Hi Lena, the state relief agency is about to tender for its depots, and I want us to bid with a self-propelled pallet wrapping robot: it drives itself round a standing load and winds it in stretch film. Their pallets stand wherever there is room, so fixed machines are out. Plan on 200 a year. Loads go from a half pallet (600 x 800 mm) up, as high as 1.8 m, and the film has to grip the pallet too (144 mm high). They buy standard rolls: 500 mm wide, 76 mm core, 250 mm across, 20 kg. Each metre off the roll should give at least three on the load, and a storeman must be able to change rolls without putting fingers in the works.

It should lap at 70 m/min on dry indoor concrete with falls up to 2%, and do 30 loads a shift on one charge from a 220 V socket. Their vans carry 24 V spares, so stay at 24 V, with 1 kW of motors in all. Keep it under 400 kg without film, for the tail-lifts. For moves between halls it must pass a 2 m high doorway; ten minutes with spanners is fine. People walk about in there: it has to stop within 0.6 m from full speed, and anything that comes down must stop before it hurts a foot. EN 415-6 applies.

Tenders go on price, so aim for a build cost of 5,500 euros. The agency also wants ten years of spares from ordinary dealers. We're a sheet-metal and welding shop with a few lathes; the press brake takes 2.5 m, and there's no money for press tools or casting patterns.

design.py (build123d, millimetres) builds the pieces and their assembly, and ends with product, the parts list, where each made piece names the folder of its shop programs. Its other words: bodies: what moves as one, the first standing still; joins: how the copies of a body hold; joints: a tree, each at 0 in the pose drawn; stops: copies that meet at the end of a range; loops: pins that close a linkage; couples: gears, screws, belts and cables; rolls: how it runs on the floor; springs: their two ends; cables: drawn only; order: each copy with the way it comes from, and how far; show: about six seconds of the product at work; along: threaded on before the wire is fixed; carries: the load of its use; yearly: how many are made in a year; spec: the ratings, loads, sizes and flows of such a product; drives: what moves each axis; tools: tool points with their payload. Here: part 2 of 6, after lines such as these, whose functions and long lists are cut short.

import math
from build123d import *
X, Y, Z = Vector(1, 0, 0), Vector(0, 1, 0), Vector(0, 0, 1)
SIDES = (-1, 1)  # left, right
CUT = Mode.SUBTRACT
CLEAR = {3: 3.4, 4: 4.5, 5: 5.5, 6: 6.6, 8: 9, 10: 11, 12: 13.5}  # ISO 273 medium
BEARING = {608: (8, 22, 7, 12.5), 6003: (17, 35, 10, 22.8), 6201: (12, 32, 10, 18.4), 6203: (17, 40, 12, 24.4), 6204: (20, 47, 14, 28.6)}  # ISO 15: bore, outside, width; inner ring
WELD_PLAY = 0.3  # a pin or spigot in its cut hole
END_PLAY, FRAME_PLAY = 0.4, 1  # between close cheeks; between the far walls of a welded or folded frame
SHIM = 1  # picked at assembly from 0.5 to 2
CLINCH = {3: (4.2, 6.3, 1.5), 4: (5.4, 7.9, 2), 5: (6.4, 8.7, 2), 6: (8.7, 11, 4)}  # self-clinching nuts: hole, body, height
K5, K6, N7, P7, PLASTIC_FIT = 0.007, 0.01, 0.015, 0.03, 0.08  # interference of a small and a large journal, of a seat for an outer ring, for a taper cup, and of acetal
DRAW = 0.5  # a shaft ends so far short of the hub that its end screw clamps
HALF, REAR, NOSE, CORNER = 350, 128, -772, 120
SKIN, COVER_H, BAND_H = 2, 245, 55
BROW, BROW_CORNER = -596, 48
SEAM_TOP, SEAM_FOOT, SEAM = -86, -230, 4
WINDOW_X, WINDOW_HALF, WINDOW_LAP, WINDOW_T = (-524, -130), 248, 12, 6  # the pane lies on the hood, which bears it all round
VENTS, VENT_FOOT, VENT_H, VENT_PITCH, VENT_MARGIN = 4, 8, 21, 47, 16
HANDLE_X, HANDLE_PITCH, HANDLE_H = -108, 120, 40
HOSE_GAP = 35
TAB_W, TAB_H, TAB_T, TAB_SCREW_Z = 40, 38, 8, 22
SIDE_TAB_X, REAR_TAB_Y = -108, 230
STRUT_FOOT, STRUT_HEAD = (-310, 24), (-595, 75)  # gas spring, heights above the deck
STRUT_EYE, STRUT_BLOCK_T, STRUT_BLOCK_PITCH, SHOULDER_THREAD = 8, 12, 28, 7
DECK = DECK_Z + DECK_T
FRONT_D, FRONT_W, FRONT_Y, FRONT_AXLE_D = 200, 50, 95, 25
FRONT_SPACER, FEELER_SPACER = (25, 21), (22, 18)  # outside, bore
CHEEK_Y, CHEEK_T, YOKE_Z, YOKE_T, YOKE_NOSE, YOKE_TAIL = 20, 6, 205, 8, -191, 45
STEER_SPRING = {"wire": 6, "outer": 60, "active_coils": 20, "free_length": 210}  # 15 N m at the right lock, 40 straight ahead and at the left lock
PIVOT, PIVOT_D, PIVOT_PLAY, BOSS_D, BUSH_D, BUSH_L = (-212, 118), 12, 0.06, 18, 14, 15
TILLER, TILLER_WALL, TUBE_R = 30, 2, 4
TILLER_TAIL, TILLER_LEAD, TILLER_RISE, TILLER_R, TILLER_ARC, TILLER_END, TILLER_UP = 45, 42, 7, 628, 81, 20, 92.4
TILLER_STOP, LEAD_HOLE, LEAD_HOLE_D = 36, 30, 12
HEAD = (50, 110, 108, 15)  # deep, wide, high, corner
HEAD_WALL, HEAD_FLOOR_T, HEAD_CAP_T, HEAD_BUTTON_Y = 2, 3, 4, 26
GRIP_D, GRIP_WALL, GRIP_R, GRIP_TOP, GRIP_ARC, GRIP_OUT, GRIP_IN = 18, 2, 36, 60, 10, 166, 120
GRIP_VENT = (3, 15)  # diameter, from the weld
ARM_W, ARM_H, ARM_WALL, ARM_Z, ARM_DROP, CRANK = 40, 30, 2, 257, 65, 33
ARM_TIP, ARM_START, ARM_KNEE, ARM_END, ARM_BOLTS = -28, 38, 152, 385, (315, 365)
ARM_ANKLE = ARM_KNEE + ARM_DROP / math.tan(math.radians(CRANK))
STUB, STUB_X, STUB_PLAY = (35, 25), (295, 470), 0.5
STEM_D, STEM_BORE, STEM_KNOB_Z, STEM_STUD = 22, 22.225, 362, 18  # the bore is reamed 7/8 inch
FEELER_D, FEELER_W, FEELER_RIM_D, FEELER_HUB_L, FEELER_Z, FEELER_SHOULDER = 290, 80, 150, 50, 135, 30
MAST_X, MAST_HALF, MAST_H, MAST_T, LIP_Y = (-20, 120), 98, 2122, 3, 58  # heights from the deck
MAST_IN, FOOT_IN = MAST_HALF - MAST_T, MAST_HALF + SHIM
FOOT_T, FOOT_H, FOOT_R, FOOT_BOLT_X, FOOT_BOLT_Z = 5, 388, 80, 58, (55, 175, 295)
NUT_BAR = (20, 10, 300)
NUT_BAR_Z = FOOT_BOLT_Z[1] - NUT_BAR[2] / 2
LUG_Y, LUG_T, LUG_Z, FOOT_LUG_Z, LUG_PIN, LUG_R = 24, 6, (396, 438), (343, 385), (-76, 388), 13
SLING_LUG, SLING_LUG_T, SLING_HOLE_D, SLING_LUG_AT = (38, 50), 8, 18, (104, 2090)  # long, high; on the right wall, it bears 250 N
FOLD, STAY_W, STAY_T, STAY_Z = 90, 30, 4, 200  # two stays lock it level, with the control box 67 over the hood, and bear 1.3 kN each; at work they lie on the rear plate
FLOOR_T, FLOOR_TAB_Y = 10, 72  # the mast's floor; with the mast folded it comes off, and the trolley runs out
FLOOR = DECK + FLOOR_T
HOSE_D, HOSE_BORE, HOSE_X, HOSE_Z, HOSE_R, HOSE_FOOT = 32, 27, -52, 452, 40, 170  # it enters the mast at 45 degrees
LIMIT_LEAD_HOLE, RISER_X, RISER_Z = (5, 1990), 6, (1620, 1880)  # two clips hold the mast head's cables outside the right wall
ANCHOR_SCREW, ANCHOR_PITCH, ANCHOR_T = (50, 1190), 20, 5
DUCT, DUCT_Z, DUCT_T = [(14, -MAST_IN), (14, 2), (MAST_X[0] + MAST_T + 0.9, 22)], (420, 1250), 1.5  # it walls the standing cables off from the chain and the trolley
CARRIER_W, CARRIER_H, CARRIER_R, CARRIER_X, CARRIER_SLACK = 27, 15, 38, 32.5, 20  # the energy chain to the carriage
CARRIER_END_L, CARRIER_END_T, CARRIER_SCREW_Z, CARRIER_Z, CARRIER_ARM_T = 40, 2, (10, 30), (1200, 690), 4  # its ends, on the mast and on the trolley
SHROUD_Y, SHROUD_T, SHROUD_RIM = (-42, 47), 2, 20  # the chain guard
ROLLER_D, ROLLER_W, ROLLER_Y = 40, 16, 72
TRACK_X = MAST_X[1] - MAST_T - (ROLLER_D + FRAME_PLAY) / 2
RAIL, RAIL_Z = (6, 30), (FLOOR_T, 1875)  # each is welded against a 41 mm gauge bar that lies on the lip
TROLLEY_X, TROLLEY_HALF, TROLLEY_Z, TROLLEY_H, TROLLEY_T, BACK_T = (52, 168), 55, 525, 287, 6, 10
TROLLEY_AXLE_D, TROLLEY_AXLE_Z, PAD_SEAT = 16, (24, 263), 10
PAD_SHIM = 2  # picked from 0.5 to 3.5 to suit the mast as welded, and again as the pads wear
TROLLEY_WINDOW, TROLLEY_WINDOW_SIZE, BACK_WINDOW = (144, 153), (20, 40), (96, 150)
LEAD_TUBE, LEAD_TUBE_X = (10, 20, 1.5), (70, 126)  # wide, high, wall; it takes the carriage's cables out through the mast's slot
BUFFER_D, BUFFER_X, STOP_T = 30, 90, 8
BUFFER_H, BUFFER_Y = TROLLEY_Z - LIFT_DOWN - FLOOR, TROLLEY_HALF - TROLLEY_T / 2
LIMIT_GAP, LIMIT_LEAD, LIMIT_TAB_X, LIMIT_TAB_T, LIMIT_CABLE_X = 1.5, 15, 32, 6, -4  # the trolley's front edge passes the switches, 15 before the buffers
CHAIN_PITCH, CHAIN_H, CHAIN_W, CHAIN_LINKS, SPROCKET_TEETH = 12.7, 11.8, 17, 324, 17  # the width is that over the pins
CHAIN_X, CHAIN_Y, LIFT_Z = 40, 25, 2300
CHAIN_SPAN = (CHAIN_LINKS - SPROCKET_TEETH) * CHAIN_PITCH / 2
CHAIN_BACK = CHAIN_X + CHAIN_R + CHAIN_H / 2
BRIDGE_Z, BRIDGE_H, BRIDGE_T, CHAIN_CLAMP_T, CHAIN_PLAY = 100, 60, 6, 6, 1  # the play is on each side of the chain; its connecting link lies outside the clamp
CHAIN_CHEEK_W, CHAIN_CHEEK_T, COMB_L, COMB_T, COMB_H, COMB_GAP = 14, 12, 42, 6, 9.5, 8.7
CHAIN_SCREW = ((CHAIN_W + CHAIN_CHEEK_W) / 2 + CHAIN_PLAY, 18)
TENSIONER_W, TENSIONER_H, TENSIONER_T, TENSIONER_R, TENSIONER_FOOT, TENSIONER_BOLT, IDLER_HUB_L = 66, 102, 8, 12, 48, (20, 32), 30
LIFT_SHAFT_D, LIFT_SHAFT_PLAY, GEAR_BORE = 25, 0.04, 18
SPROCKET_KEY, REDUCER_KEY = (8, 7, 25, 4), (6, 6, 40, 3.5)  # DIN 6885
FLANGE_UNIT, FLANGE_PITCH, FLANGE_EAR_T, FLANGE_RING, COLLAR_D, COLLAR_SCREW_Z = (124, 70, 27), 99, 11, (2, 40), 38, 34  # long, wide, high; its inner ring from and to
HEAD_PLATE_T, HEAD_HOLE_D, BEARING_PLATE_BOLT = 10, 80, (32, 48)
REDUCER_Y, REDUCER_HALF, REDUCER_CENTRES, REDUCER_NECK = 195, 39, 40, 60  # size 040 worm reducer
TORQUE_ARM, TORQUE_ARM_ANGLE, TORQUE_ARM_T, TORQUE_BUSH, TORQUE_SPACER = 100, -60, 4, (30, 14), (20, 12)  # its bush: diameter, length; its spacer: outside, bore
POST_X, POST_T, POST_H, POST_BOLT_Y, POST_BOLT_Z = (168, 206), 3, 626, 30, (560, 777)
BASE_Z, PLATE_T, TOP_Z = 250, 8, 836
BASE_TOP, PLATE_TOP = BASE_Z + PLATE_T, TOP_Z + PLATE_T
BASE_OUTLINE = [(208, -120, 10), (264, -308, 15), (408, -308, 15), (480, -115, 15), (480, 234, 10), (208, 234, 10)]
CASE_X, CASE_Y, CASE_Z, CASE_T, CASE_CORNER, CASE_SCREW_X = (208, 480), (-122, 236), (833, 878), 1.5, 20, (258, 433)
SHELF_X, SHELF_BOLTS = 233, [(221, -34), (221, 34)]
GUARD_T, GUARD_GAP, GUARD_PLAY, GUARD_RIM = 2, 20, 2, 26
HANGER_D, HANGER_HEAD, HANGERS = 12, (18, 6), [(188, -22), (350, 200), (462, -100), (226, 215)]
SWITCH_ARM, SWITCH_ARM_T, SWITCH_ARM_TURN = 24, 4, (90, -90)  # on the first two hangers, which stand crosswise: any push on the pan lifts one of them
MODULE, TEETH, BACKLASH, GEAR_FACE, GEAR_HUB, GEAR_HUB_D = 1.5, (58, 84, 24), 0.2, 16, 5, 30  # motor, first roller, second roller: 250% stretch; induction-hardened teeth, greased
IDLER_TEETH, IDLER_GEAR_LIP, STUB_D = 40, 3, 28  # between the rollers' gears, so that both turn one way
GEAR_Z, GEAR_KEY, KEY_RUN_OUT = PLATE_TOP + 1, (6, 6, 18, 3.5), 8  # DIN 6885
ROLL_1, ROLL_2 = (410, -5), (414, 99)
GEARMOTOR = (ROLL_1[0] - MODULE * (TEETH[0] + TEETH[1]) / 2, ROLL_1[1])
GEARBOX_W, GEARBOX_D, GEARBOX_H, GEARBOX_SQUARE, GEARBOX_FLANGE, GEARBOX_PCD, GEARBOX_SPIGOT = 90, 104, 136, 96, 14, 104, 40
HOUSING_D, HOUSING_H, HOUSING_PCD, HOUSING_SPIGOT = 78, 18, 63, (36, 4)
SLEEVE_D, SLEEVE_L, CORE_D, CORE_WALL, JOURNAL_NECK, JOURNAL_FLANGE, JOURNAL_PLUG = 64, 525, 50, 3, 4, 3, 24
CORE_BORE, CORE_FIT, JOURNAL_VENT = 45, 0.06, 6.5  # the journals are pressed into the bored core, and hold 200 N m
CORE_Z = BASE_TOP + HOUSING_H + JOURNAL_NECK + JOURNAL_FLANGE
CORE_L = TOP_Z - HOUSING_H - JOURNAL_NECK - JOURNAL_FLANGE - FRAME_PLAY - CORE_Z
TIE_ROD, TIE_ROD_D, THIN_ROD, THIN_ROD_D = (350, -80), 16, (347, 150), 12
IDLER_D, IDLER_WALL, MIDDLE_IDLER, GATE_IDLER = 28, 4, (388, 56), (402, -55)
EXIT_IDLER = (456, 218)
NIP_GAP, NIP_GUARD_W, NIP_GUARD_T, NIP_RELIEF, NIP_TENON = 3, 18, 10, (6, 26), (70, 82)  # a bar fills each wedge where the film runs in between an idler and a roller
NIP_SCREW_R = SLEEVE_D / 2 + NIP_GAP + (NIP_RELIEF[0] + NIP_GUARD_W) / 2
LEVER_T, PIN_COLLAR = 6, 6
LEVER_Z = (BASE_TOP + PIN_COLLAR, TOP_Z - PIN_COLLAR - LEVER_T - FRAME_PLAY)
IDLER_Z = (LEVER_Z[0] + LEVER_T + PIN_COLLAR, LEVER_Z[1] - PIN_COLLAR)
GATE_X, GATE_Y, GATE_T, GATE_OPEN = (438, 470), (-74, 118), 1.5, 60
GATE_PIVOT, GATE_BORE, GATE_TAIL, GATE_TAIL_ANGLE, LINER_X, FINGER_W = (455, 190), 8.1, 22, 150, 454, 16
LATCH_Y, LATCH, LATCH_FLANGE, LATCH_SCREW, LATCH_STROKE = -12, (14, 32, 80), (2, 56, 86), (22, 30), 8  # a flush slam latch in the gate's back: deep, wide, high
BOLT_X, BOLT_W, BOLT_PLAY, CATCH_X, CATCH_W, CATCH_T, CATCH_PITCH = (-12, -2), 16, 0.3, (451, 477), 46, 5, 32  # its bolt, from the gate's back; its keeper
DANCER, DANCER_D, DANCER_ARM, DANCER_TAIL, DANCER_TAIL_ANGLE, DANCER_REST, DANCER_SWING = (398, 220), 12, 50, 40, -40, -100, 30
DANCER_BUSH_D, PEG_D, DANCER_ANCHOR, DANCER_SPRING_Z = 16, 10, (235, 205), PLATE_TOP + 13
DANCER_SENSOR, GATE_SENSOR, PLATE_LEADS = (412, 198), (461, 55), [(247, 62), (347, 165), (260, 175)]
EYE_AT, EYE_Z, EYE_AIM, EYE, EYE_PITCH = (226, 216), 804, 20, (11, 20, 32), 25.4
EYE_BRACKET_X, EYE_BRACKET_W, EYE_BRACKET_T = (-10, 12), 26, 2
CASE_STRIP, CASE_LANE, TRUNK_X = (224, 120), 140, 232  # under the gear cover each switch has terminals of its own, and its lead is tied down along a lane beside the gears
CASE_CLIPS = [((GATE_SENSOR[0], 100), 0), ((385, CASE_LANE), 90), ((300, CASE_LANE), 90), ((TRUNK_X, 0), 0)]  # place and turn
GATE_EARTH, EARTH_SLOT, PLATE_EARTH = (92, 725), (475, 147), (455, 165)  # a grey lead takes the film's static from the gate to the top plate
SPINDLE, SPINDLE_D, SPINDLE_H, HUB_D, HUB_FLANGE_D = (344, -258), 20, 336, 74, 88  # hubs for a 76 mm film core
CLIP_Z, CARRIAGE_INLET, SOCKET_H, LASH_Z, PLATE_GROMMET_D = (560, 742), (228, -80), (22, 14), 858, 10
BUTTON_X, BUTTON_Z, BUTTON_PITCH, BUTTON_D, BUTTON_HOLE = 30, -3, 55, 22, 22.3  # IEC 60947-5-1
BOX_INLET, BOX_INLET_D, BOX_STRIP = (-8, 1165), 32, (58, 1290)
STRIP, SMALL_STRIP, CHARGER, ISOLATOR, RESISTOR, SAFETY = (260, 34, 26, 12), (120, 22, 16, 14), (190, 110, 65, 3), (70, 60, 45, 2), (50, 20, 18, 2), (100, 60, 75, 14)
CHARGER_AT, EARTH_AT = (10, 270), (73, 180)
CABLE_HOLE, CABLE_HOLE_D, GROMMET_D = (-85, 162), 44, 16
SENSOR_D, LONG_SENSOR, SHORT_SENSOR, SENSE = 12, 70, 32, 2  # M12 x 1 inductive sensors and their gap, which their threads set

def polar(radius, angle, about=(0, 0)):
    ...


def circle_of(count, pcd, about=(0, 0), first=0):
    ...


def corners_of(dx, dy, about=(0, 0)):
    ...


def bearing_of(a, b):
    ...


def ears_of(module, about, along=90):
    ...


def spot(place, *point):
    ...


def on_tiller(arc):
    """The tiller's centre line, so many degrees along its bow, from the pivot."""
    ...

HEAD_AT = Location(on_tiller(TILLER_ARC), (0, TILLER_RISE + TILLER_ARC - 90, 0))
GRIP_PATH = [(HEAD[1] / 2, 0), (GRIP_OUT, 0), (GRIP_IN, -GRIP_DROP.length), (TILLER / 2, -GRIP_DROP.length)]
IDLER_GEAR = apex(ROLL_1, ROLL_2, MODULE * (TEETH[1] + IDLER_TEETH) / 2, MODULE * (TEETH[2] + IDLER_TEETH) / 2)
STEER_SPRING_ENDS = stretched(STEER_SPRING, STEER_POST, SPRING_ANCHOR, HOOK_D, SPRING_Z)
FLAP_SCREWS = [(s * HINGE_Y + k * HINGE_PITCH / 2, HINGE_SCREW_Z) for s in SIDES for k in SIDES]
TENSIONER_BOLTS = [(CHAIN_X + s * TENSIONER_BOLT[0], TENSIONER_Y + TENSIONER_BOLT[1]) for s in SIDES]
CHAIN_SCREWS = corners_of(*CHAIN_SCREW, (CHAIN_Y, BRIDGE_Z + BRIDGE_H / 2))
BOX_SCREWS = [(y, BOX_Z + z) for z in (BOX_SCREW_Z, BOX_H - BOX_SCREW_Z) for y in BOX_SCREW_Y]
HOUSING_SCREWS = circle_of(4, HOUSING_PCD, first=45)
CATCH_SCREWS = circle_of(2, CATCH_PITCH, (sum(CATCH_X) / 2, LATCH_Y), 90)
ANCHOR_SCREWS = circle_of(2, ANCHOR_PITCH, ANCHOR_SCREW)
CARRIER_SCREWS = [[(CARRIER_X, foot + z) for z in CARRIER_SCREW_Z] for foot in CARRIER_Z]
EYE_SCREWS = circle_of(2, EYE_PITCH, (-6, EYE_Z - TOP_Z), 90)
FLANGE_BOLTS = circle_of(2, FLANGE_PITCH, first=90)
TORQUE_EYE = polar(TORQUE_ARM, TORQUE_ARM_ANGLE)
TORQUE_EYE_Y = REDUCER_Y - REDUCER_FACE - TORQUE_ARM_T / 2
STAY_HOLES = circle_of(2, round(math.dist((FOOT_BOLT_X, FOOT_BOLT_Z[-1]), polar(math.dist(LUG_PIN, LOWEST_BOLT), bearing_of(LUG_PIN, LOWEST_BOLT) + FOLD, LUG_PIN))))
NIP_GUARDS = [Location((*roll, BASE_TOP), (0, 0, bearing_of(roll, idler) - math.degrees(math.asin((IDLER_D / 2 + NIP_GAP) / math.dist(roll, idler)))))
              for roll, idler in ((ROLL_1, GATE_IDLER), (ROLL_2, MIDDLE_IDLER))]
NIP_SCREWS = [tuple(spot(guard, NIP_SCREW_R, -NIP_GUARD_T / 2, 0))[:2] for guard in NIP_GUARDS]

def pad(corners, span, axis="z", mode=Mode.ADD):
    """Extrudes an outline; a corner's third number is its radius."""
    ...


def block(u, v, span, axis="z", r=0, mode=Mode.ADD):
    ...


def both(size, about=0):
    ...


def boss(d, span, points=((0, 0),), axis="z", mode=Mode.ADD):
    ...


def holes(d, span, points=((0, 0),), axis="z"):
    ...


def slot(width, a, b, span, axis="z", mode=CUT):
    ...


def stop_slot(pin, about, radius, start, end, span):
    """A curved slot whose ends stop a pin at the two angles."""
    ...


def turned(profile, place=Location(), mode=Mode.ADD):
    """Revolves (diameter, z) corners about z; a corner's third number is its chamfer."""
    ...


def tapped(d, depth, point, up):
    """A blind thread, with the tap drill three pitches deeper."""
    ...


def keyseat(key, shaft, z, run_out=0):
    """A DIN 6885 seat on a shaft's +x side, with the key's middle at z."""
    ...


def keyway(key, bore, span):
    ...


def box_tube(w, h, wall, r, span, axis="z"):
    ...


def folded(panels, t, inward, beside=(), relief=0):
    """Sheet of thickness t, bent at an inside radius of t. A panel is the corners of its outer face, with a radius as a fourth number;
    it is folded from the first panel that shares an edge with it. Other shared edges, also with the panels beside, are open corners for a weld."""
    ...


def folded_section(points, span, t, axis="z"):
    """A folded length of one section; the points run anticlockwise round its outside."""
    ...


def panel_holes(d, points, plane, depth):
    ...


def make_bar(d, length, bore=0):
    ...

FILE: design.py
def make_front_axle():
    journal, end = BEARING[6204][0], FRONT_Y + FRONT_W - DRAW
    with BuildPart() as axle:
        turned([(0, -end), (journal, -end, 0.5), (journal, -FRONT_Y), (FRONT_AXLE_D, -FRONT_Y), (FRONT_AXLE_D, FRONT_Y), (journal, FRONT_Y), (journal, end, 0.5), (0, end)])
        for s in SIDES:
            tapped(8, 18, (0, 0, s * end), s * Z)
    return axle.part


def make_front_spacer():
    return make_bar(FRONT_SPACER[0], FRONT_W - 2 * BEARING[6204][2], FRONT_SPACER[1])


def make_coil(spring, ends):
    outer, wire, length = spring["outer"], spring["wire"], (ends[1] - ends[0]).length
    loop = (outer - wire) / 2
    with BuildPart() as coil:
        boss(outer, (1.6 * loop, length - 1.6 * loop))
        holes(outer - 2 * wire, (0, length))
        with Locations(Location((0, 0, loop), (90, 0, 0)), Location((0, 0, length - loop), (90, 0, 0))):
            Torus(loop, wire / 2)
    return coil.part


def make_steering_spring():
    return make_coil(STEER_SPRING, STEER_SPRING_ENDS)


# Tiller

def make_tiller_tube():
    tail, head = (Vector(x, 0, z) for x, z in (polar(TILLER_TAIL, -TILLER_RISE), polar(LEAD_HOLE, 180 - TILLER_RISE)))
    with BuildPart() as tube:
        with BuildLine() as path:
            Line(tail, on_tiller(0))
            ThreePointArc(on_tiller(0), on_tiller(TILLER_ARC / 2), on_tiller(TILLER_ARC))
            Line(on_tiller(TILLER_ARC), spot(HEAD_AT, 0, 0, TILLER_END))
        with BuildSketch(Plane(tail, x_dir=Y, z_dir=-tail)):
            RectangleRounded(TILLER, TILLER, TUBE_R)
            RectangleRounded(TILLER - 2 * TILLER_WALL, TILLER - 2 * TILLER_WALL, TUBE_R - TILLER_WALL, mode=CUT)
        sweep(path=path.wire())
        holes(BOSS_D, both(TILLER), axis="y")
        panel_holes(LEAD_HOLE_D, [(0, 0)], Plane(head, z_dir=Y.cross(tail)), TILLER)
    return tube.part


def make_tiller_boss():
    return make_bar(BOSS_D, 2 * CHEEK_Y - 2 * END_PLAY, BUSH_D)


def make_hinge_pin(grip):
    shank = grip - DRAW
    with BuildPart() as pin:
        turned([(0, 3), (18, 3, 1), (18, 0), (PIVOT_D - PIVOT_PLAY, 0), (PIVOT_D - PIVOT_PLAY, -shank, 0.5), (0, -shank)])
        tapped(6, 14, (0, 0, -shank), -Z)
    return pin.part


def make_tiller_pin():
    return make_hinge_pin(2 * (CHEEK_Y + CHEEK_T))


def make_tiller_head():
    deep, wide, high, corner = HEAD
    with BuildPart() as head:
        box_tube(deep, wide, HEAD_WALL, corner, (0, high))
    return head.part


def make_head_floor():
    deep, wide, _, corner = HEAD
    inset = HEAD_WALL + WELD_PLAY / 2
    with BuildPart() as floor:
        block(both(deep - 2 * inset), both(wide - 2 * inset), (0, HEAD_FLOOR_T), r=corner - inset)
        block(both(TILLER + WELD_PLAY), both(TILLER + WELD_PLAY), (0, HEAD_FLOOR_T), r=TUBE_R, mode=CUT)
    return floor.part


def make_head_cap():
    deep, wide, _, corner = HEAD
    with BuildPart() as cap:
        block(both(deep), both(wide), (0, HEAD_CAP_T), r=corner)
        holes(BUTTON_D, (0, HEAD_CAP_T), [(0, s * HEAD_BUTTON_Y) for s in SIDES])  # M22 x 1
    return cap.part


def make_grip():
    with BuildPart() as grip:
        with BuildLine() as path:
            FilletPolyline(*GRIP_PATH, radius=GRIP_R)
        with BuildSketch(Plane.YZ.offset(GRIP_PATH[0][0])):
            Circle(GRIP_D / 2)
            Circle(GRIP_D / 2 - GRIP_WALL, mode=CUT)
        sweep(path=path.wire())
        holes(GRIP_VENT[0], (-GRIP_D, 0), [(GRIP_PATH[0][0] + GRIP_VENT[1], 0)], "y")
    return grip.part


# Feeler

def make_stem_clamp():
    with BuildPart() as clamp:
        block(both(ARM_W), both(ARM_H), (ARM_TIP, ARM_START), "x", TUBE_R)
        holes(STEM_BORE, both(ARM_H))
        holes(8, (-ARM_W / 2, 0), axis="y")
    return clamp.part


def make_arm_tube(length, start, end, bolts=()):
    """A length of the feeler arm; start and end are its mitres."""
    with BuildPart() as tube:
        box_tube(ARM_W, ARM_H, ARM_WALL, TUBE_R, (-ARM_H, length + ARM_H), "x")
        split(bisect_by=Plane((0, 0, 0), z_dir=X.rotate(Axis.Y, start)), keep=Keep.TOP)
        split(bisect_by=Plane((length, 0, 0), z_dir=X.rotate(Axis.Y, end)), keep=Keep.BOTTOM)
        if bolts:
            holes(CLEAR[8], (-ARM_W / 2, 0), [(x, 0) for x in bolts], "y")
    return tube.part


ARM_TUBES = {"outer": (ARM_KNEE - ARM_START, 0, CRANK / 2), "crank": (math.hypot(ARM_ANKLE - ARM_KNEE, ARM_DROP), -CRANK / 2, -CRANK / 2), "inner": (ARM_END - ARM_ANKLE, CRANK / 2, 0)}


def make_outer_arm():
    return make_arm_tube(*ARM_TUBES["outer"])


def make_arm_crank():
    return make_arm_tube(*ARM_TUBES["crank"])


def make_inner_arm():
    return make_arm_tube(*ARM_TUBES["inner"], [x - ARM_ANKLE for x in ARM_BOLTS])


def make_arm_stub():
    with BuildPart() as stub:
        block(both(STUB[0]), both(STUB[1]), (0, STUB_X[1] - STUB_X[0]), "x", TUBE_R - ARM_WALL)
        holes(8, both(STUB[0]), [(x - STUB_X[0], -STUB_PLAY) for x in ARM_BOLTS], "y")
    return stub.part


def make_feeler_stem():
    journal, foot, top = BEARING[6203][0], -FEELER_HUB_L / 2 + DRAW, STEM_KNOB_Z - FEELER_Z
    with BuildPart() as stem:
        turned([(0, foot), (journal, foot, 0.5), (journal, FEELER_HUB_L / 2), (STEM_D, FEELER_HUB_L / 2), (STEM_D, top, 1), (7.6, top), (7.6, top + 3), (10, top + 3), (10, top + STEM_STUD, 1.2), (0, top + STEM_STUD)])
        tapped(8, 18, (0, 0, foot), -Z)
    return stem.part


def make_feeler_spacer():
    return make_bar(FEELER_SPACER[0], FEELER_HUB_L - 2 * BEARING[6203][2], FEELER_SPACER[1])


# Covers

def hood_panels():
    rear, shoulder, knee = SEAM_TOP - SEAM / 2, BROW + BROW_CORNER, NOSE + CORNER
    brow, nose = HALF - BROW_CORNER, HALF - CORNER
    top = [(rear, -HALF, COVER_H), (rear, HALF, COVER_H), (shoulder, HALF, COVER_H), (BROW, brow, COVER_H), (BROW, -brow, COVER_H), (shoulder, -HALF, COVER_H)]
    sides = [[(rear, s * HALF, COVER_H), (shoulder, s * HALF, COVER_H), (knee, s * HALF, BAND_H), (knee, s * HALF, 0), (SEAM_FOOT - SEAM / 2, s * HALF, 0)] for s in SIDES]
    slope = [(BROW, -brow, COVER_H), (BROW, brow, COVER_H), (NOSE, nose, BAND_H), (NOSE, -nose, BAND_H)]
    band = [(NOSE, -nose, BAND_H), (NOSE, nose, BAND_H), (NOSE, nose, 0), (NOSE, -nose, 0)]
    corners = {s: [[(NOSE, s * nose, BAND_H), (knee, s * HALF, BAND_H), (shoulder, s * HALF, COVER_H, 4), (BROW, s * brow, COVER_H)],
                   [(NOSE, s * nose, BAND_H), (knee, s * HALF, BAND_H), (knee, s * HALF, 0), (NOSE, s * nose, 0)]] for s in SIDES}
    return [top, *sides, slope, band], corners


def make_hood():
    panels, corners = hood_panels()
    with BuildPart() as hood:
        folded(panels, SKIN, -Z, corners[-1] + corners[1])
        block((WINDOW_X[0] + WINDOW_LAP, WINDOW_X[1] - WINDOW_LAP), both(2 * (WINDOW_HALF - WINDOW_LAP)), (COVER_H - SKIN, COVER_H), r=3, mode=CUT)
        holes(CLEAR[5], (NOSE, NOSE + SKIN), FLAP_SCREWS, "x")
        holes(CLEAR[6], (COVER_H - SKIN, COVER_H), circle_of(2, HANDLE_PITCH, (HANDLE_X, 0), 90))
    return hood.part


def make_hood_corner(side):
    panels, corners = hood_panels()
    front, back, shoulder, brow = (Vector(c[:3]) for c in corners[side][0])
    along, rise = (back - front).normalized() * VENT_MARGIN, COVER_H - BAND_H
    with BuildPart() as corner:
        folded(corners[side], SKIN, -Z, panels)
        for k in range(VENTS):
            low, high = ((VENT_FOOT + k * VENT_PITCH + z) / rise for z in (0, VENT_H))
            vent = Wire.make_polygon([front + (brow - front) * low + along, back + (shoulder - back) * low - along, back + (shoulder - back) * high - along, front + (brow - front) * high + along])
            extrude(Face(vent), 2 * SKIN, both=True, mode=CUT)
    return corner.part


def make_left_hood_corner():
    return make_hood_corner(-1)


def make_right_hood_corner():
    return make_hood_corner(1)


def make_window():
    with BuildPart() as window:
        block(WINDOW_X, both(2 * WINDOW_HALF), (0, WINDOW_T), r=3)
    return window.part


def make_strut_block():
    with BuildPart() as foot:
        pad([(-22, 0), (22, 0), (22, STRUT_FOOT[1] + 12, 10), (-22, STRUT_FOOT[1] + 12, 10)], both(STRUT_BLOCK_T), "y")
        holes(6, both(STRUT_BLOCK_T), [(0, STRUT_FOOT[1])], "y")
        for s in SIDES:
            tapped(6, 13, (s * STRUT_BLOCK_PITCH / 2, 0, 0), -Z)
    return foot.part


def make_rear_cover(side):
    front, out, foot = SEAM_TOP + SEAM / 2, side * HALF, side * (FOOT_IN + FOOT_T + 2)
    step = MAST_X[0] - FOOT_T - 2
    with BuildPart() as cover:
        folded([[(front, out, COVER_H), (REAR, out, COVER_H), (REAR, foot, COVER_H), (step, foot, COVER_H), (step, side * HOSE_GAP, COVER_H), (front, side * HOSE_GAP, COVER_H)],
                [(front, out, COVER_H), (REAR, out, COVER_H), (REAR, out, 0), (SEAM_FOOT + SEAM / 2, out, 0)],
                [(REAR, out, COVER_H), (REAR, foot, COVER_H), (REAR, foot, 0), (REAR, out, 0)]], SKIN, -Z)
        holes(CLEAR[6], (out, out - side * SKIN), [(SIDE_TAB_X, TAB_SCREW_Z)], "y")
        holes(CLEAR[6], (REAR - SKIN, REAR), [(side * REAR_TAB_Y, TAB_SCREW_Z)], "x")
        if side > 0:
            block(both(40, CHARGER_AT[1] + 20), both(32, CHARGER[2] / 2 + 5), (REAR - SKIN, REAR), "x", 3, CUT)  # for the mains plug
    return cover.part


def make_left_rear_cover():
    return make_rear_cover(-1)


def make_right_rear_cover():
    return make_rear_cover(1)


# Mast and lift

def make_mast_foot():
    front, rear, half = MAST_X[0] - FOOT_T, MAST_X[1], FOOT_IN + FOOT_T
    with BuildPart() as foot:
        folded([[(front, -half, 0), (front, half, 0), (front, half, FOOT_H), (front, -half, FOOT_H)]]
               + [[(front, s * half, 0), (rear, s * half, 0), (rear, s * half, FOOT_H, FOOT_R), (front, s * half, FOOT_H)] for s in SIDES], FOOT_T, X)
        holes(CLEAR[10], both(2 * half), [(FOOT_BOLT_X, z) for z in FOOT_BOLT_Z], "y")
    return foot.part


def make_foot_shim():
    with BuildPart() as shim:
        block(both(80, FOOT_BOLT_X), (FOOT_BOLT_Z[0] - 30, FOOT_BOLT_Z[-1] + 30), both(SHIM), "y", 5)
        holes(CLEAR[12], both(SHIM), [(FOOT_BOLT_X, z) for z in FOOT_BOLT_Z], "y")
    return shim.part


def make_mast():
    front, rear = MAST_X
    web, left, right = (front, front + MAST_T), (-MAST_HALF, -MAST_IN), (MAST_IN, MAST_HALF)
    head, slant = (CHAIN_X, LIFT_Z - DECK), HOSE_D * (math.sqrt(2) - 1) / 2
    with BuildPart() as mast:
        folded_section([(rear, LIP_Y), (rear, MAST_HALF), (front, MAST_HALF), (front, -MAST_HALF), (rear, -MAST_HALF), (rear, -LIP_Y)], (0, MAST_H), MAST_T)
        holes(CLEAR[10], both(2 * MAST_HALF), [(FOOT_BOLT_X, z) for z in FOOT_BOLT_Z], "y")
        holes(CLEAR[6], (rear - MAST_T, rear), [(s * FLOOR_TAB_Y, FLOOR_T + TAB_SCREW_Z) for s in SIDES], "x")
        slot(HOSE_D - 1, (0, HOSE_Z - slant), (0, HOSE_Z + slant + MAST_T), web, "x")  # grips the hose
        holes(BOX_INLET_D, web, [(BOX_INLET[0], BOX_INLET[1] - DECK)], "x")
        holes(CLINCH[5][0], web, [(y, z - DECK) for y, z in BOX_SCREWS], "x")
        holes(CLINCH[4][0], web, [(y, z - DECK) for y, z in ears_of(SMALL_STRIP, BOX_STRIP)], "x")
        holes(HEAD_HOLE_D, right, [head], "y")  # the sprocket passes here
        holes(CLINCH[6][0], right, corners_of(*BEARING_PLATE_BOLT, head), "y")
        holes(GROMMET_D, right, [(LIMIT_LEAD_HOLE[0], LIMIT_LEAD_HOLE[1] - DECK)], "y")
        holes(CLEAR[4], left, [(x, z - DECK) for x, z in ANCHOR_SCREWS], "y")
        holes(CLINCH[4][0], right, [(RISER_X, z - DECK) for z in RISER_Z], "y")
    return mast.part


def make_mast_floor():  # carries the tensioner and the bottom buffers
    front, lip, half, through = MAST_X[0] + MAST_T + FRAME_PLAY, MAST_X[1] - MAST_T, MAST_IN - FRAME_PLAY, (0, FLOOR_T)
    side = [(MAST_X[1], LIP_Y - 2 * FRAME_PLAY), (lip, LIP_Y - 2 * FRAME_PLAY), (lip, half, 4), (front, half, 4)]
    with BuildPart() as floor:
        pad(side + [(x, -y, *r) for x, y, *r in reversed(side)], through)
        block((front + 16, BUFFER_X - 22), (16 - half, -16), through, r=10, mode=CUT)
        holes(8, through, TENSIONER_BOLTS + [(BUFFER_X, s * BUFFER_Y) for s in SIDES])
    return floor.part


def make_cable_duct():
    with BuildPart() as duct:
        folded_section(DUCT, DUCT_Z, DUCT_T)
    return duct.part


def make_carrier_anchor():
    front, rear, foot = CARRIER_X - CARRIER_W / 2, ANCHOR_SCREWS[0][0] + 8, ANCHOR_SCREW[1] - 10
    with BuildPart() as anchor:
        pad([(front, foot, 3), (rear, foot, 3), (rear, CARRIER_Z[0], 3), (front + CARRIER_W, CARRIER_Z[0] + CARRIER_END_L, 3), (front, CARRIER_Z[0] + CARRIER_END_L, 3)], (0, ANCHOR_T), "y")
        holes(4, (0, ANCHOR_T), ANCHOR_SCREWS + CARRIER_SCREWS[0], "y")
    return anchor.part


def make_mast_cap():
    with BuildPart() as cap:
        block(MAST_X, both(2 * MAST_HALF), (0, MAST_T), r=2 * MAST_T)
    return cap.part


def make_chain_guard():  # closes the mast's slot and runs through the trolley
    rear = MAST_X[1]
    with BuildPart() as guard:
        folded_section([(rear + SHROUD_RIM, SHROUD_Y[1]), (rear, SHROUD_Y[1]), (rear, SHROUD_Y[0])], (1, MAST_H), SHROUD_T)
        holes(CLEAR[6], (rear, rear + SHROUD_T), [(0, FLOOR_T + TAB_SCREW_Z), (0, MAST_H - TAB_SCREW_Z)], "x")
        holes(8, (rear, rear + SHROUD_T), [(CHAIN_Y, MAST_H * k / 8) for k in range(1, 8)], "x")  # for oiling the chain
    return guard.part


def make_rail():
    with BuildPart() as rail:
        block(both(RAIL[0]), both(RAIL[1]), (0, RAIL_Z[1] - RAIL_Z[0]))
    return rail.part


def make_nut_bar():
    wide, thick, long = NUT_BAR
    with BuildPart() as bar:
        block(both(wide), both(thick), (0, long))
        holes(10, both(thick), [(0, z - NUT_BAR_Z) for z in FOOT_BOLT_Z], "y")
    return bar.part


def make_lug(face, root):
    """One arm of the shipping hinge, from that face and between those heights, about the pin."""
    x, ends = face - LUG_PIN[0], [z - LUG_PIN[1] for z in root]
    tangents = [polar(LUG_R, bearing_of((0, 0), (x, z)) + s * math.degrees(math.acos(LUG_R / math.hypot(x, z)))) for z, s in zip(ends, SIDES)]
    with BuildPart() as lug:
        pad([tangents[0], (x, ends[0]), (x, ends[1]), tangents[1]], both(LUG_T), "y")
        boss(2 * LUG_R, both(LUG_T), axis="y")
        holes(PIVOT_D + WELD_PLAY, both(LUG_T), axis="y")
    return lug.part


def make_mast_lug():
    return make_lug(MAST_X[0], LUG_Z)


def make_foot_lug():
    return make_lug(MAST_X[0] - FOOT_T, FOOT_LUG_Z)


def make_mast_pin():
    return make_hinge_pin(2 * (LUG_Y + LUG_T))


def make_sling_lug():
    (long, high), through = SLING_LUG, both(SLING_LUG_T)
    with BuildPart() as lug:
        pad([(0, -high / 2), (long, -high / 2, SLING_HOLE_D), (long, high / 2, SLING_HOLE_D), (0, high / 2)], through, "x")
        holes(SLING_HOLE_D, through, [(long / 2, 0)], "x")
    return lug.part


def make_mast_stay():
    with BuildPart() as stay:
        slot(STAY_W, *STAY_HOLES, (0, STAY_T), mode=Mode.ADD)
        holes(CLEAR[10], (0, STAY_T), STAY_HOLES)
    return stay.part


def make_limit_tab():
    with BuildPart() as tab:
        pad([(MAST_IN, -15), (MAST_IN, 15), (BUFFER_Y - SENSOR_D, 15, 6), (BUFFER_Y - SENSOR_D, -15, 6)], (-LIMIT_TAB_T, 0), "x")
        holes(SENSOR_D, (-LIMIT_TAB_T, 0), [(BUFFER_Y, 0)], "x")
    return tab.part


def make_stop_plate():  # carries the top buffer
    with BuildPart() as plate:
        pad([(BUFFER_X - 40, MAST_IN), (BUFFER_X - BUFFER_D / 2 - 3, BUFFER_Y - 16, 8), (MAST_X[1] - MAST_T, BUFFER_Y - 16, 4), (MAST_X[1] - MAST_T, MAST_IN, 4)], (0, STOP_T))
        holes(8, (0, STOP_T), [(BUFFER_X, BUFFER_Y)])
    return plate.part


def make_head_plate():  # inside the left wall, for the left bearing
    through = (0, HEAD_PLATE_T)
    with BuildPart() as plate:
        block(both(FLANGE_UNIT[1]), both(FLANGE_UNIT[0]), through, "y", 8)
        holes(10, through, FLANGE_BOLTS, "y")
    return plate.part

def make_bearing_plate():  # shuts the sprocket's hole in the right wall, and carries the right bearing and the torque arm's bolt
    half, top, through = BEARING_PLATE_BOLT[0] + 11, FLANGE_UNIT[0] / 2, (0, HEAD_PLATE_T)
    rear, foot = TORQUE_EYE[0] + TORQUE_BUSH[0] / 2, TORQUE_EYE[1] - TORQUE_BUSH[0] / 2
    with BuildPart() as plate:
        pad([(-half, top, 8), (-half, -top, 8), (half - 8, foot, 8), (rear, foot, 8), (rear, -top, 8), (half, 0, 8), (half, top, 8)], through, "y")
        holes(LIFT_SHAFT_D + 5, through, axis="y")
        holes(CLEAR[6], through, corners_of(*BEARING_PLATE_BOLT), "y")
        holes(10, through, FLANGE_BOLTS + [TORQUE_EYE], "y")
    return plate.part


def make_torque_spacer():
    return make_bar(TORQUE_SPACER[0], TORQUE_EYE_Y - TORQUE_BUSH[1] / 2 - MAST_HALF - HEAD_PLATE_T, TORQUE_SPACER[1])


def make_bearing_housing():
    _, outside, width, _ = BEARING[6204]
    spigot, deep = HOUSING_SPIGOT
    with BuildPart() as housing:
        turned([(30, -deep), (spigot, -deep, 0.5), (spigot, 0), (HOUSING_D, 0, 0.5), (HOUSING_D, HOUSING_H, 0.5), (outside, HOUSING_H, 0.5), (outside, HOUSING_H - width), (30, HOUSING_H - width)])
        holes(CLEAR[5], (0, HOUSING_H), HOUSING_SCREWS)
    return housing.part


LIFT_SHAFT_Y = -MAST_IN + HEAD_PLATE_T + FLANGE_RING[0]  # its left end
LIFT_SHOULDER = REDUCER_Y - REDUCER_HALF - LIFT_SHAFT_Y
SPROCKET_KEY_Z, REDUCER_KEY_Z = CHAIN_Y + 10 - LIFT_SHAFT_Y, REDUCER_Y - LIFT_SHAFT_Y


def make_lift_shaft():  # the bearings and the sprocket slide on, and are locked by set screws
    body, end = LIFT_SHAFT_D - LIFT_SHAFT_PLAY, LIFT_SHOULDER + 2 * REDUCER_HALF - DRAW
    with BuildPart() as shaft:
        turned([(0, 0), (body, 0, 1), (body, LIFT_SHOULDER, 0.5), (GEAR_BORE - 0.02, LIFT_SHOULDER), (GEAR_BORE - 0.02, end, 1), (0, end)])
        tapped(6, 14, (0, 0, end), Z)
        keyseat(SPROCKET_KEY, LIFT_SHAFT_D, SPROCKET_KEY_Z)
        keyseat(REDUCER_KEY, GEAR_BORE, REDUCER_KEY_Z)
    return shaft.part


def make_tensioner():  # its foot lies under the chain's pull
    z, t = LIFT_Z - CHAIN_SPAN - FLOOR, TENSIONER_T
    with BuildPart() as bracket:
        pad([(-t, TENSIONER_H), (-t, 0, TENSIONER_R + t), (TENSIONER_FOOT, 0), (TENSIONER_FOOT, t), (0, t, TENSIONER_R), (0, TENSIONER_H)], both(TENSIONER_W), "x")
        slot(CLEAR[12], (0, z - 15), (0, z + 12), (-t, 0), "y")
        holes(CLEAR[8], (0, t), [(s * TENSIONER_BOLT[0], TENSIONER_BOLT[1]) for s in SIDES])
    return bracket.part


def make_trolley_side():
    through = both(TROLLEY_T)
    with BuildPart() as side:
        pad([(TROLLEY_X[0], 0, 3), (TROLLEY_X[1] - BACK_T, 0), (TROLLEY_X[1] - BACK_T, TROLLEY_H), (TROLLEY_X[0], TROLLEY_H, 3)], through, "y")
        holes(TROLLEY_AXLE_D + WELD_PLAY, through, [(TRACK_X, z) for z in TROLLEY_AXLE_Z], "y")
        block(*map(both, TROLLEY_WINDOW_SIZE, TROLLEY_WINDOW), through, "y", 3, CUT)
    return side.part


def make_trolley_back():
    with BuildPart() as back:
        block(both(2 * TROLLEY_HALF), (0, TROLLEY_H), (-BACK_T, 0), "x")
        holes(10, (-BACK_T, 0), [(s * POST_BOLT_Y, z - TROLLEY_Z) for s in SIDES for z in POST_BOLT_Z], "x")
        block(both(BACK_WINDOW[0]), both(BACK_WINDOW[1], TROLLEY_H / 2), (-BACK_T, 0), "x", 8, CUT)  # for the chain screws' driver, and to save weight aloft
    return back.part


def make_carrier_arm():  # holds the energy chain's moving end
    front, foot = CARRIER_X - CARRIER_W / 2, CARRIER_Z[1] - TROLLEY_Z
    with BuildPart() as arm:
        pad([(CHAIN_BACK, BRIDGE_Z), (CHAIN_BACK, BRIDGE_Z + BRIDGE_H), (front + CARRIER_W, foot + CARRIER_END_L, 4), (front, foot + CARRIER_END_L, 3), (front, foot, 4)], (-CARRIER_ARM_T, 0), "y")
        holes(4, (-CARRIER_ARM_T, 0), [(x, z - TROLLEY_Z) for x, z in CARRIER_SCREWS[1]], "y")
    return arm.part


def make_lead_tube():
    with BuildPart() as tube:
        box_tube(*LEAD_TUBE, 2 * LEAD_TUBE[2], LEAD_TUBE_X, "x")
    return tube.part


def make_chain_bridge():
    with BuildPart() as bridge:
        block(both(2 * (TROLLEY_HALF - TROLLEY_T)), (BRIDGE_Z, BRIDGE_Z + BRIDGE_H), (0, BRIDGE_T), "x")
        holes(CLEAR[6], (0, BRIDGE_T), CHAIN_SCREWS, "x")
    return bridge.part


def make_chain_cheek():  # one on each side of the chain, for the clamp to bear on
    with BuildPart() as cheek:
        block(both(CHAIN_CHEEK_W), both(BRIDGE_H), (-CHAIN_CHEEK_T, 0), "x", 2)
        holes(CLEAR[6], (-CHAIN_CHEEK_T, 0), [(0, s * CHAIN_SCREW[1]) for s in SIDES], "x")
    return cheek.part


def make_chain_clamp():  # shuts the chain in between the cheeks
    through = (-CHAIN_CLAMP_T, 0)
    with BuildPart() as clamp:
        block(both(2 * CHAIN_SCREW[0] + CHAIN_CHEEK_W), both(BRIDGE_H), through, "x", 4)
        block(both(COMB_T + WELD_PLAY), both(COMB_L + WELD_PLAY), through, "x", mode=CUT)
        holes(6, through, corners_of(*CHAIN_SCREW), "x")
    return clamp.part


def make_chain_comb():  # its four teeth stand between the chain's rollers and carry the trolley
    roller = CHAIN_CHEEK_T - CHAIN_H / 2
    with BuildPart() as comb:
        block((-CHAIN_CLAMP_T, COMB_H), both(COMB_L), both(COMB_T), "y", 1)
        for k in (-1, 0, 1):
            slot(COMB_GAP, (roller, k * CHAIN_PITCH), (2 * COMB_H, k * CHAIN_PITCH), both(COMB_T), "y")
    return comb.part


def make_trolley_axle():
    journal, _, width, _ = BEARING[6201]
    tight, end = journal + K6, ROLLER_Y + width + PAD_SEAT
    with BuildPart() as axle:
        turned([(0, -end), (tight, -end, 0.5), (tight, -ROLLER_Y), (TROLLEY_AXLE_D, -ROLLER_Y), (TROLLEY_AXLE_D, ROLLER_Y), (tight, ROLLER_Y), (tight, end, 0.5), (0, end)])
    return axle.part


def make_guide_roller():
    _, outside, width, _ = BEARING[6201]
    with BuildPart() as roller:
        turned([(outside - PLASTIC_FIT, 0, 0.5), (ROLLER_D, 0, 1), (ROLLER_D, ROLLER_W, 1), (26, ROLLER_W), (26, width), (outside - PLASTIC_FIT, width)])
    return roller.part


def make_side_pad():  # guides the trolley sideways; its flange keeps the roller on its bearing
    journal, outside, width, _ = BEARING[6201]
    bore, flange, long = journal - PLASTIC_FIT, ROLLER_W - width, MAST_IN - FRAME_PLAY / 2 - ROLLER_Y - width - PAD_SHIM
    with BuildPart() as button:
        turned([(bore, 0, 0.5), (18, 0), (18, flange), (outside, flange), (outside, long, 1), (bore, long)])
    return button.part


# Film carriage

def make_carriage_post():
    front, rear = POST_X
    half = TROLLEY_HALF
    with BuildPart() as post:
        folded([[(front, -half, 0), (front, half, 0), (front, half, POST_H), (front, -half, POST_H)], [(front, -half, POST_H), (front, half, POST_H), (rear, half, POST_H), (rear, -half, POST_H)]]
               + [[(front, s * half, 0), (rear, s * half, 0), (rear, s * half, POST_H), (front, s * half, POST_H)] for s in SIDES], POST_T, X)
        holes(CLEAR[10], (front, front + POST_T), [(s * POST_BOLT_Y, z - BASE_Z) for s in SIDES for z in POST_BOLT_Z], "x")
        holes(CLEAR[8], (front, front + POST_T), [(0, LASH_Z - BASE_Z)], "x")
        holes(CLINCH[4][0], (-half, -half + POST_T), [((front + rear) / 2 + 2, z - BASE_Z) for z in CLIP_Z], "y")
    return post.part


def tongue():
    """The part of a plate that lies inside the post."""
    front, half = POST_X[0] + POST_T, TROLLEY_HALF - POST_T - WELD_PLAY
    return [(front, half, POST_T + 1), (front, -half, POST_T + 1)], half


def roller_holes(through):
    """What the base plate and the top plate have alike."""
    holes(HOUSING_SPIGOT[0] + WELD_PLAY, through, [ROLL_1, ROLL_2])
    holes(5, through, [(x + u, y + v) for x, y in (ROLL_1, ROLL_2) for u, v in HOUSING_SCREWS])
    holes(CLEAR[8], through, [TIE_ROD])
    holes(CLEAR[6], through, [THIN_ROD])
    holes(CLEAR[5], through, [EXIT_IDLER, GATE_PIVOT])
    holes(DANCER_BUSH_D, through, [DANCER])


def make_base_plate():
    through, (inside, half) = (0, PLATE_T), tongue()
    with BuildPart() as plate:
        pad([*BASE_OUTLINE, (CASE_X[0], half), *inside, (CASE_X[0], -half)], through)
        roller_holes(through)
        holes(CLEAR[8], through, [SPINDLE])
        holes(CLEAR[5], through, NIP_SCREWS)
        holes(CLEAR[HANGER_D], through, HANGERS)
    return plate.part


def make_shelf():
    inside, half = tongue()
    with BuildPart() as shelf:
        pad([*inside, (SHELF_X, -half, 6), (SHELF_X, half, 6)], (-PLATE_T, 0))
        holes(8, (-PLATE_T, 0), SHELF_BOLTS)
    return shelf.part


def case_outline(inset, play=0):
    """The play is left at the front and the rear; the cover's sides spring to the plate."""
    (front, rear), (left, right) = CASE_X, CASE_Y
    front, rear, left, right = front + inset + play, rear - inset - play, left + inset, right - inset
    return [(front, left), (rear - CASE_CORNER, left), (rear, left + CASE_CORNER), (rear, right - CASE_CORNER), (rear - CASE_CORNER, right), (front, right)]


def make_top_plate():
    through = (0, PLATE_T)
    with BuildPart() as plate:
        pad([(*c, 3) for c in case_outline(CASE_T, FRAME_PLAY / 2)], through)
        roller_holes(through)
        holes(GEARBOX_SPIGOT + WELD_PLAY, through, [GEARMOTOR])
        holes(CLEAR[6], through, circle_of(4, GEARBOX_PCD, GEARMOTOR, 45))
        holes(GATE_BORE, through, [IDLER_GEAR])
        holes(CLEAR[8], through, SHELF_BOLTS)
        holes(CLEAR[4], through, CATCH_SCREWS)
        holes(SENSOR_D, through, [DANCER_SENSOR, GATE_SENSOR])
        holes(PEG_D, through, [DANCER_ANCHOR])
        holes(20.4, through, [CARRIAGE_INLET])
        holes(PLATE_GROMMET_D, through, PLATE_LEADS)
        holes(4, through, ears_of(SMALL_STRIP, CASE_STRIP) + [at for at, _ in CASE_CLIPS])
        holes(5, through, [EYE_AT, PLATE_EARTH])
        for guard in NIP_GUARDS:
            mortise = corners_of((NIP_TENON[1] - NIP_TENON[0] + END_PLAY) / 2, (NIP_GUARD_T + END_PLAY) / 2, (sum(NIP_TENON) / 2, -NIP_GUARD_T / 2))
            pad([tuple(spot(guard, *mortise[k], 0))[:2] for k in (0, 2, 3, 1)], through, mode=CUT)
        stop_slot(PEG_D, DANCER, DANCER_TAIL, DANCER_REST + DANCER_TAIL_ANGLE, DANCER_REST + DANCER_TAIL_ANGLE + DANCER_SWING, through)
        stop_slot(PEG_D, GATE_PIVOT, GATE_TAIL, GATE_TAIL_ANGLE - 4, GATE_TAIL_ANGLE + GATE_OPEN, through)
        slot(10, EARTH_SLOT, (CASE_X[1] + 5, EARTH_SLOT[1]), through)
        for x in CASE_SCREW_X:
            for y, s in zip(CASE_Y, SIDES):
                tapped(4, 9, (x, y - s * CASE_T, PLATE_T / 2), s * Y)
    return plate.part


def make_gear_cover():
    outline, (foot, top) = case_outline(0), (0, CASE_Z[1] - CASE_Z[0])
    screw_z = TOP_Z + PLATE_T / 2 - CASE_Z[0]
    with BuildPart() as cover:
        folded([[(*c, top) for c in outline]] + [[(*a, top), (*b, top), (*b, foot), (*a, foot)] for a, b in zip(outline, outline[1:] + outline[:1])], CASE_T, -Z, relief=CASE_T)
        block(both(2 * TROLLEY_HALF), (-5, TOP_Z - CASE_Z[0] + 2), (CASE_X[0], CASE_X[0] + CASE_T), "x", 2, CUT)  # over the shelf
        block(both(BOLT_W + 10, LATCH_Y), (-5, TOP_Z - CASE_Z[0] + 1), (CASE_X[1] - CASE_T, CASE_X[1]), "x", 2, CUT)  # for the gate's bolt
        for x in CASE_SCREW_X:
            slot(CLEAR[4], (x, -5), (x, screw_z), CASE_Y, "y")
    return cover.part


def make_safety_plate():  # a pan under the whole carriage; nothing fixed stands below it, and a few mm of lift trip a switch
    edge, out = [Vector(c[:2]) for c in BASE_OUTLINE], GUARD_PLAY + GUARD_T
    normals = [(b - a).normalized().cross(Z) for a, b in zip(edge[-1:] + edge, edge + edge[:1])]
    rim = [tuple(c + (m + n) * out / (1 + m.dot(n)))[:2] for c, m, n in zip(edge, normals, normals[1:])]
    nose = [(rim[0][0], TROLLEY_HALF, 0, 3), (POST_X[0], TROLLEY_HALF, 0, 3), (POST_X[0], -TROLLEY_HALF, 0, 3), (rim[0][0], -TROLLEY_HALF, 0, 3)]
    with BuildPart() as pan:
        folded([[(*c, 0) for c in rim] + nose] + [[(*a, 0), (*b, 0), (*b, GUARD_RIM), (*a, GUARD_RIM)] for a, b in zip(rim, rim[1:])], GUARD_T, Z, relief=GUARD_T)
        holes(CLEAR[6], (0, GUARD_T), HANGERS)
        holes(18, (0, GUARD_T), [SPINDLE, TIE_ROD])  # round the screw heads at the end of its travel
        holes(13, (0, GUARD_T), [THIN_ROD, EXIT_IDLER, GATE_PIVOT, *NIP_SCREWS])
    return pan.part


def make_hanger():  # slides in the base plate, and hangs on it by its head
    (head, high), long = HANGER_HEAD, GUARD_GAP + PLATE_T
    with BuildPart() as hanger:
        turned([(0, -long), (HANGER_D, -long, 0.5), (HANGER_D, 0), (head, 0), (head, high, 0.5), (0, high)])
        tapped(6, 11, (0, 0, -long), -Z)
        tapped(6, 11, (0, 0, high), Z)
    return hanger.part


def make_switch_arm():  # its switch looks down at the base plate, and loses it as the pan rises
    through = (0, SWITCH_ARM_T)
    with BuildPart() as arm:
        slot(22, (0, 0), (SWITCH_ARM, 0), through, mode=Mode.ADD)
        holes(CLEAR[6], through)
        holes(SENSOR_D, through, [(SWITCH_ARM, 0)])
    return arm.part


def make_rod(d, screw):
    long = TOP_Z - BASE_TOP
    with BuildPart() as rod:
        boss(d, (0, long))
        tapped(screw, 16, (0, 0, 0), -Z)
        tapped(screw, 16, (0, 0, long), Z)
    return rod.part


def make_tie_rod():
    return make_rod(TIE_ROD_D, 8)


def make_thin_tie_rod():
    return make_rod(THIN_ROD_D, 6)


def make_nip_guard():  # x = 0 is its roller's axis; its ends step round the bearing housings, and its tenon stands in the top plate
    near, high, (deep, long) = SLEEVE_D / 2 + NIP_GAP, TOP_Z - BASE_TOP, NIP_RELIEF
    far, arm, tip = near + NIP_GUARD_W, high - PLATE_T, high + PLATE_T - FRAME_PLAY
    with BuildPart() as guard:
        pad([(near + deep, 0), (far, 0), (far, arm - NIP_GUARD_W, 5), (NIP_TENON[1], arm - NIP_GUARD_W, 8), (NIP_TENON[1], tip, 2), (NIP_TENON[0], tip, 2), (NIP_TENON[0], arm, 3),
             (near + deep, arm, 3), (near + deep, high - long, 2), (near, high - long, 1), (near, long, 1), (near + deep, long, 2)], (-NIP_GUARD_T, 0), "y")
        tapped(5, 11, (NIP_SCREW_R, -NIP_GUARD_T / 2, 0), -Z)
    return guard.part


def make_eye_bracket():  # it is aimed about its screw, which then clamps it
    front, rear = EYE_BRACKET_X
    with BuildPart() as bracket:
        folded_section([(rear, EYE_Z - TOP_Z - EYE[2] / 2 - 4), (rear, 0), (front, 0)], both(EYE_BRACKET_W), EYE_BRACKET_T, "y")
        holes(CLEAR[5], (-EYE_BRACKET_T, 0))
        holes(CLINCH[3][0], (rear - EYE_BRACKET_T, rear), EYE_SCREWS, "x")
    return bracket.part


def make_roller_core():
    inside, deep = CORE_D - 2 * CORE_WALL, JOURNAL_PLUG + 1
    with BuildPart() as core:
        turned([(CORE_BORE, 0, 0.5), (CORE_D, 0, 0.3), (CORE_D, CORE_L, 0.3), (CORE_BORE, CORE_L, 0.5), (CORE_BORE, CORE_L - deep), (inside, CORE_L - deep), (inside, deep), (CORE_BORE, deep)])
    return core.part


def make_roller_sleeve():  # vulcanised on the core, in a mould that centres the core by its ends
    return make_bar(SLEEVE_D, SLEEVE_L, CORE_D)


JOURNAL_SEAT = JOURNAL_FLANGE + JOURNAL_NECK
JOURNAL_GEAR = GEAR_Z - CORE_Z - CORE_L
GEAR_L = GEAR_HUB + GEAR_FACE


def journal_root():
    plug = CORE_BORE + CORE_FIT
    return [(plug, -JOURNAL_PLUG, 1), (plug, 0), (CORE_D, 0), (CORE_D, JOURNAL_FLANGE, 0.5), (26, JOURNAL_FLANGE), (26, JOURNAL_SEAT), (BEARING[6204][0] + K6, JOURNAL_SEAT)]


def make_lower_journal():  # its bore lets the air out as it is pressed in
    journal, _, width, _ = BEARING[6204]
    with BuildPart() as stub:
        turned([(JOURNAL_VENT, -JOURNAL_PLUG), *journal_root(), (journal + K6, JOURNAL_SEAT + width, 0.5), (JOURNAL_VENT, JOURNAL_SEAT + width)])
    return stub.part


def make_upper_journal():
    end = JOURNAL_GEAR + GEAR_L - DRAW
    with BuildPart() as stub:
        turned([(0, -JOURNAL_PLUG), *journal_root(), (BEARING[6204][0] + K6, JOURNAL_GEAR), (GEAR_BORE - 0.02, JOURNAL_GEAR), (GEAR_BORE - 0.02, end, 0.5), (0, end)])
        tapped(6, 14, (0, 0, end), Z)
        keyseat(GEAR_KEY, GEAR_BORE, JOURNAL_GEAR + GEAR_L / 2, KEY_RUN_OUT)
    return stub.part


def gear_teeth(teeth):
    """A disc of 20 degree involute teeth, with one on +x."""
    pitch = MODULE * teeth / 2
    base, tip, root = pitch * math.cos(math.radians(20)), pitch + MODULE, pitch - 1.25 * MODULE
    involute = lambda r: math.tan(a := math.acos(min(base / r, 1))) - a
    half = lambda r: math.degrees((math.pi * MODULE / 2 - BACKLASH) / (2 * pitch) + involute(pitch) - involute(r))
    radii = (root, pitch, tip)
    with BuildLine(mode=Mode.PRIVATE) as tooth:
        rising, falling = ([polar(r, s * half(r)) for r in radii[::-s]] for s in SIDES)
        ThreePointArc(*rising)
        Line(rising[-1], falling[0])
        ThreePointArc(*falling)
        Line(falling[-1], polar(root, 360 / teeth - half(root)))
    with BuildSketch(Plane.XY.offset(GEAR_HUB)) as sketch:
        make_face([edge.rotate(Axis.Z, k * 360 / teeth) for k in range(teeth) for edge in tooth.edges()])
    extrude(sketch.sketch, GEAR_FACE)


def make_gear(teeth):
    with BuildPart() as gear:
        gear_teeth(teeth)
        boss(GEAR_HUB_D, (0, GEAR_HUB))
        turned([(0, 0), (GEAR_BORE + 1, 0), (GEAR_BORE, 0.5), (GEAR_BORE, GEAR_L), (0, GEAR_L)], mode=CUT)
        keyway(GEAR_KEY, GEAR_BORE, (0, GEAR_L))
    return gear.part


def make_motor_gear():
    return make_gear(TEETH[0])


def make_large_gear():
    return make_gear(TEETH[1])


def make_small_gear():
    return make_gear(TEETH[2])


IDLER_GEAR_BORE, IDLER_GEAR_SEAT = BEARING[6003][1] - N7, GEAR_L - IDLER_GEAR_LIP - BEARING[6003][2]


def idler_gear_bore(ring=IDLER_GEAR_BORE):
    return [(30, GEAR_L), (30, GEAR_L - IDLER_GEAR_LIP), (ring, GEAR_L - IDLER_GEAR_LIP), (ring, GEAR_HUB + 0.5), (ring + 1, GEAR_HUB)]


def make_idler_gear():
    with BuildPart() as gear:
        gear_teeth(IDLER_TEETH)
        turned([(0, GEAR_HUB), (0, GEAR_L), *idler_gear_bore()], mode=CUT)
    return gear.part


def make_gear_stub():  # M8 through
    journal, _, width, ring = BEARING[6003]
    shoulder = GEAR_Z + IDLER_GEAR_SEAT - PLATE_TOP
    with BuildPart() as stub:
        turned([(8, 0), (STUB_D, 0, 0.5), (STUB_D, 4), (ring - 1, 4), (ring - 1, shoulder), (journal + K6, shoulder), (journal + K6, shoulder + width, 0.5), (8, shoulder + width)])
    return stub.part


def make_idler_tube():
    _, outside, width, _ = BEARING[608]
    long, bore, ring = IDLER_Z[1] - IDLER_Z[0], IDLER_D - 2 * IDLER_WALL, outside - N7
    with BuildPart() as tube:
        turned([(ring, 0, 0.4), (IDLER_D, 0, 0.5), (IDLER_D, long, 0.5), (ring, long, 0.4), (ring, long - width), (bore, long - width), (bore, width), (ring, width)])
    return tube.part


def make_stub_pin(collar):
    journal, _, width, _ = BEARING[608]
    with BuildPart() as pin:
        turned([(5, 0), (12, 0, 0.5), (12, collar), (journal + K5, collar), (journal + K5, collar + width - 1, 0.5), (5, collar + width - 1)])  # M5 through
    return pin.part


def make_idler_pin():
    return make_stub_pin(PIN_COLLAR)


def make_long_idler_pin():  # the upper one leaves the frame's play under its collar
    return make_stub_pin(IDLER_Z[0] - BASE_TOP)


GATE_H = LEVER_Z[1] - LEVER_Z[0] - LEVER_T
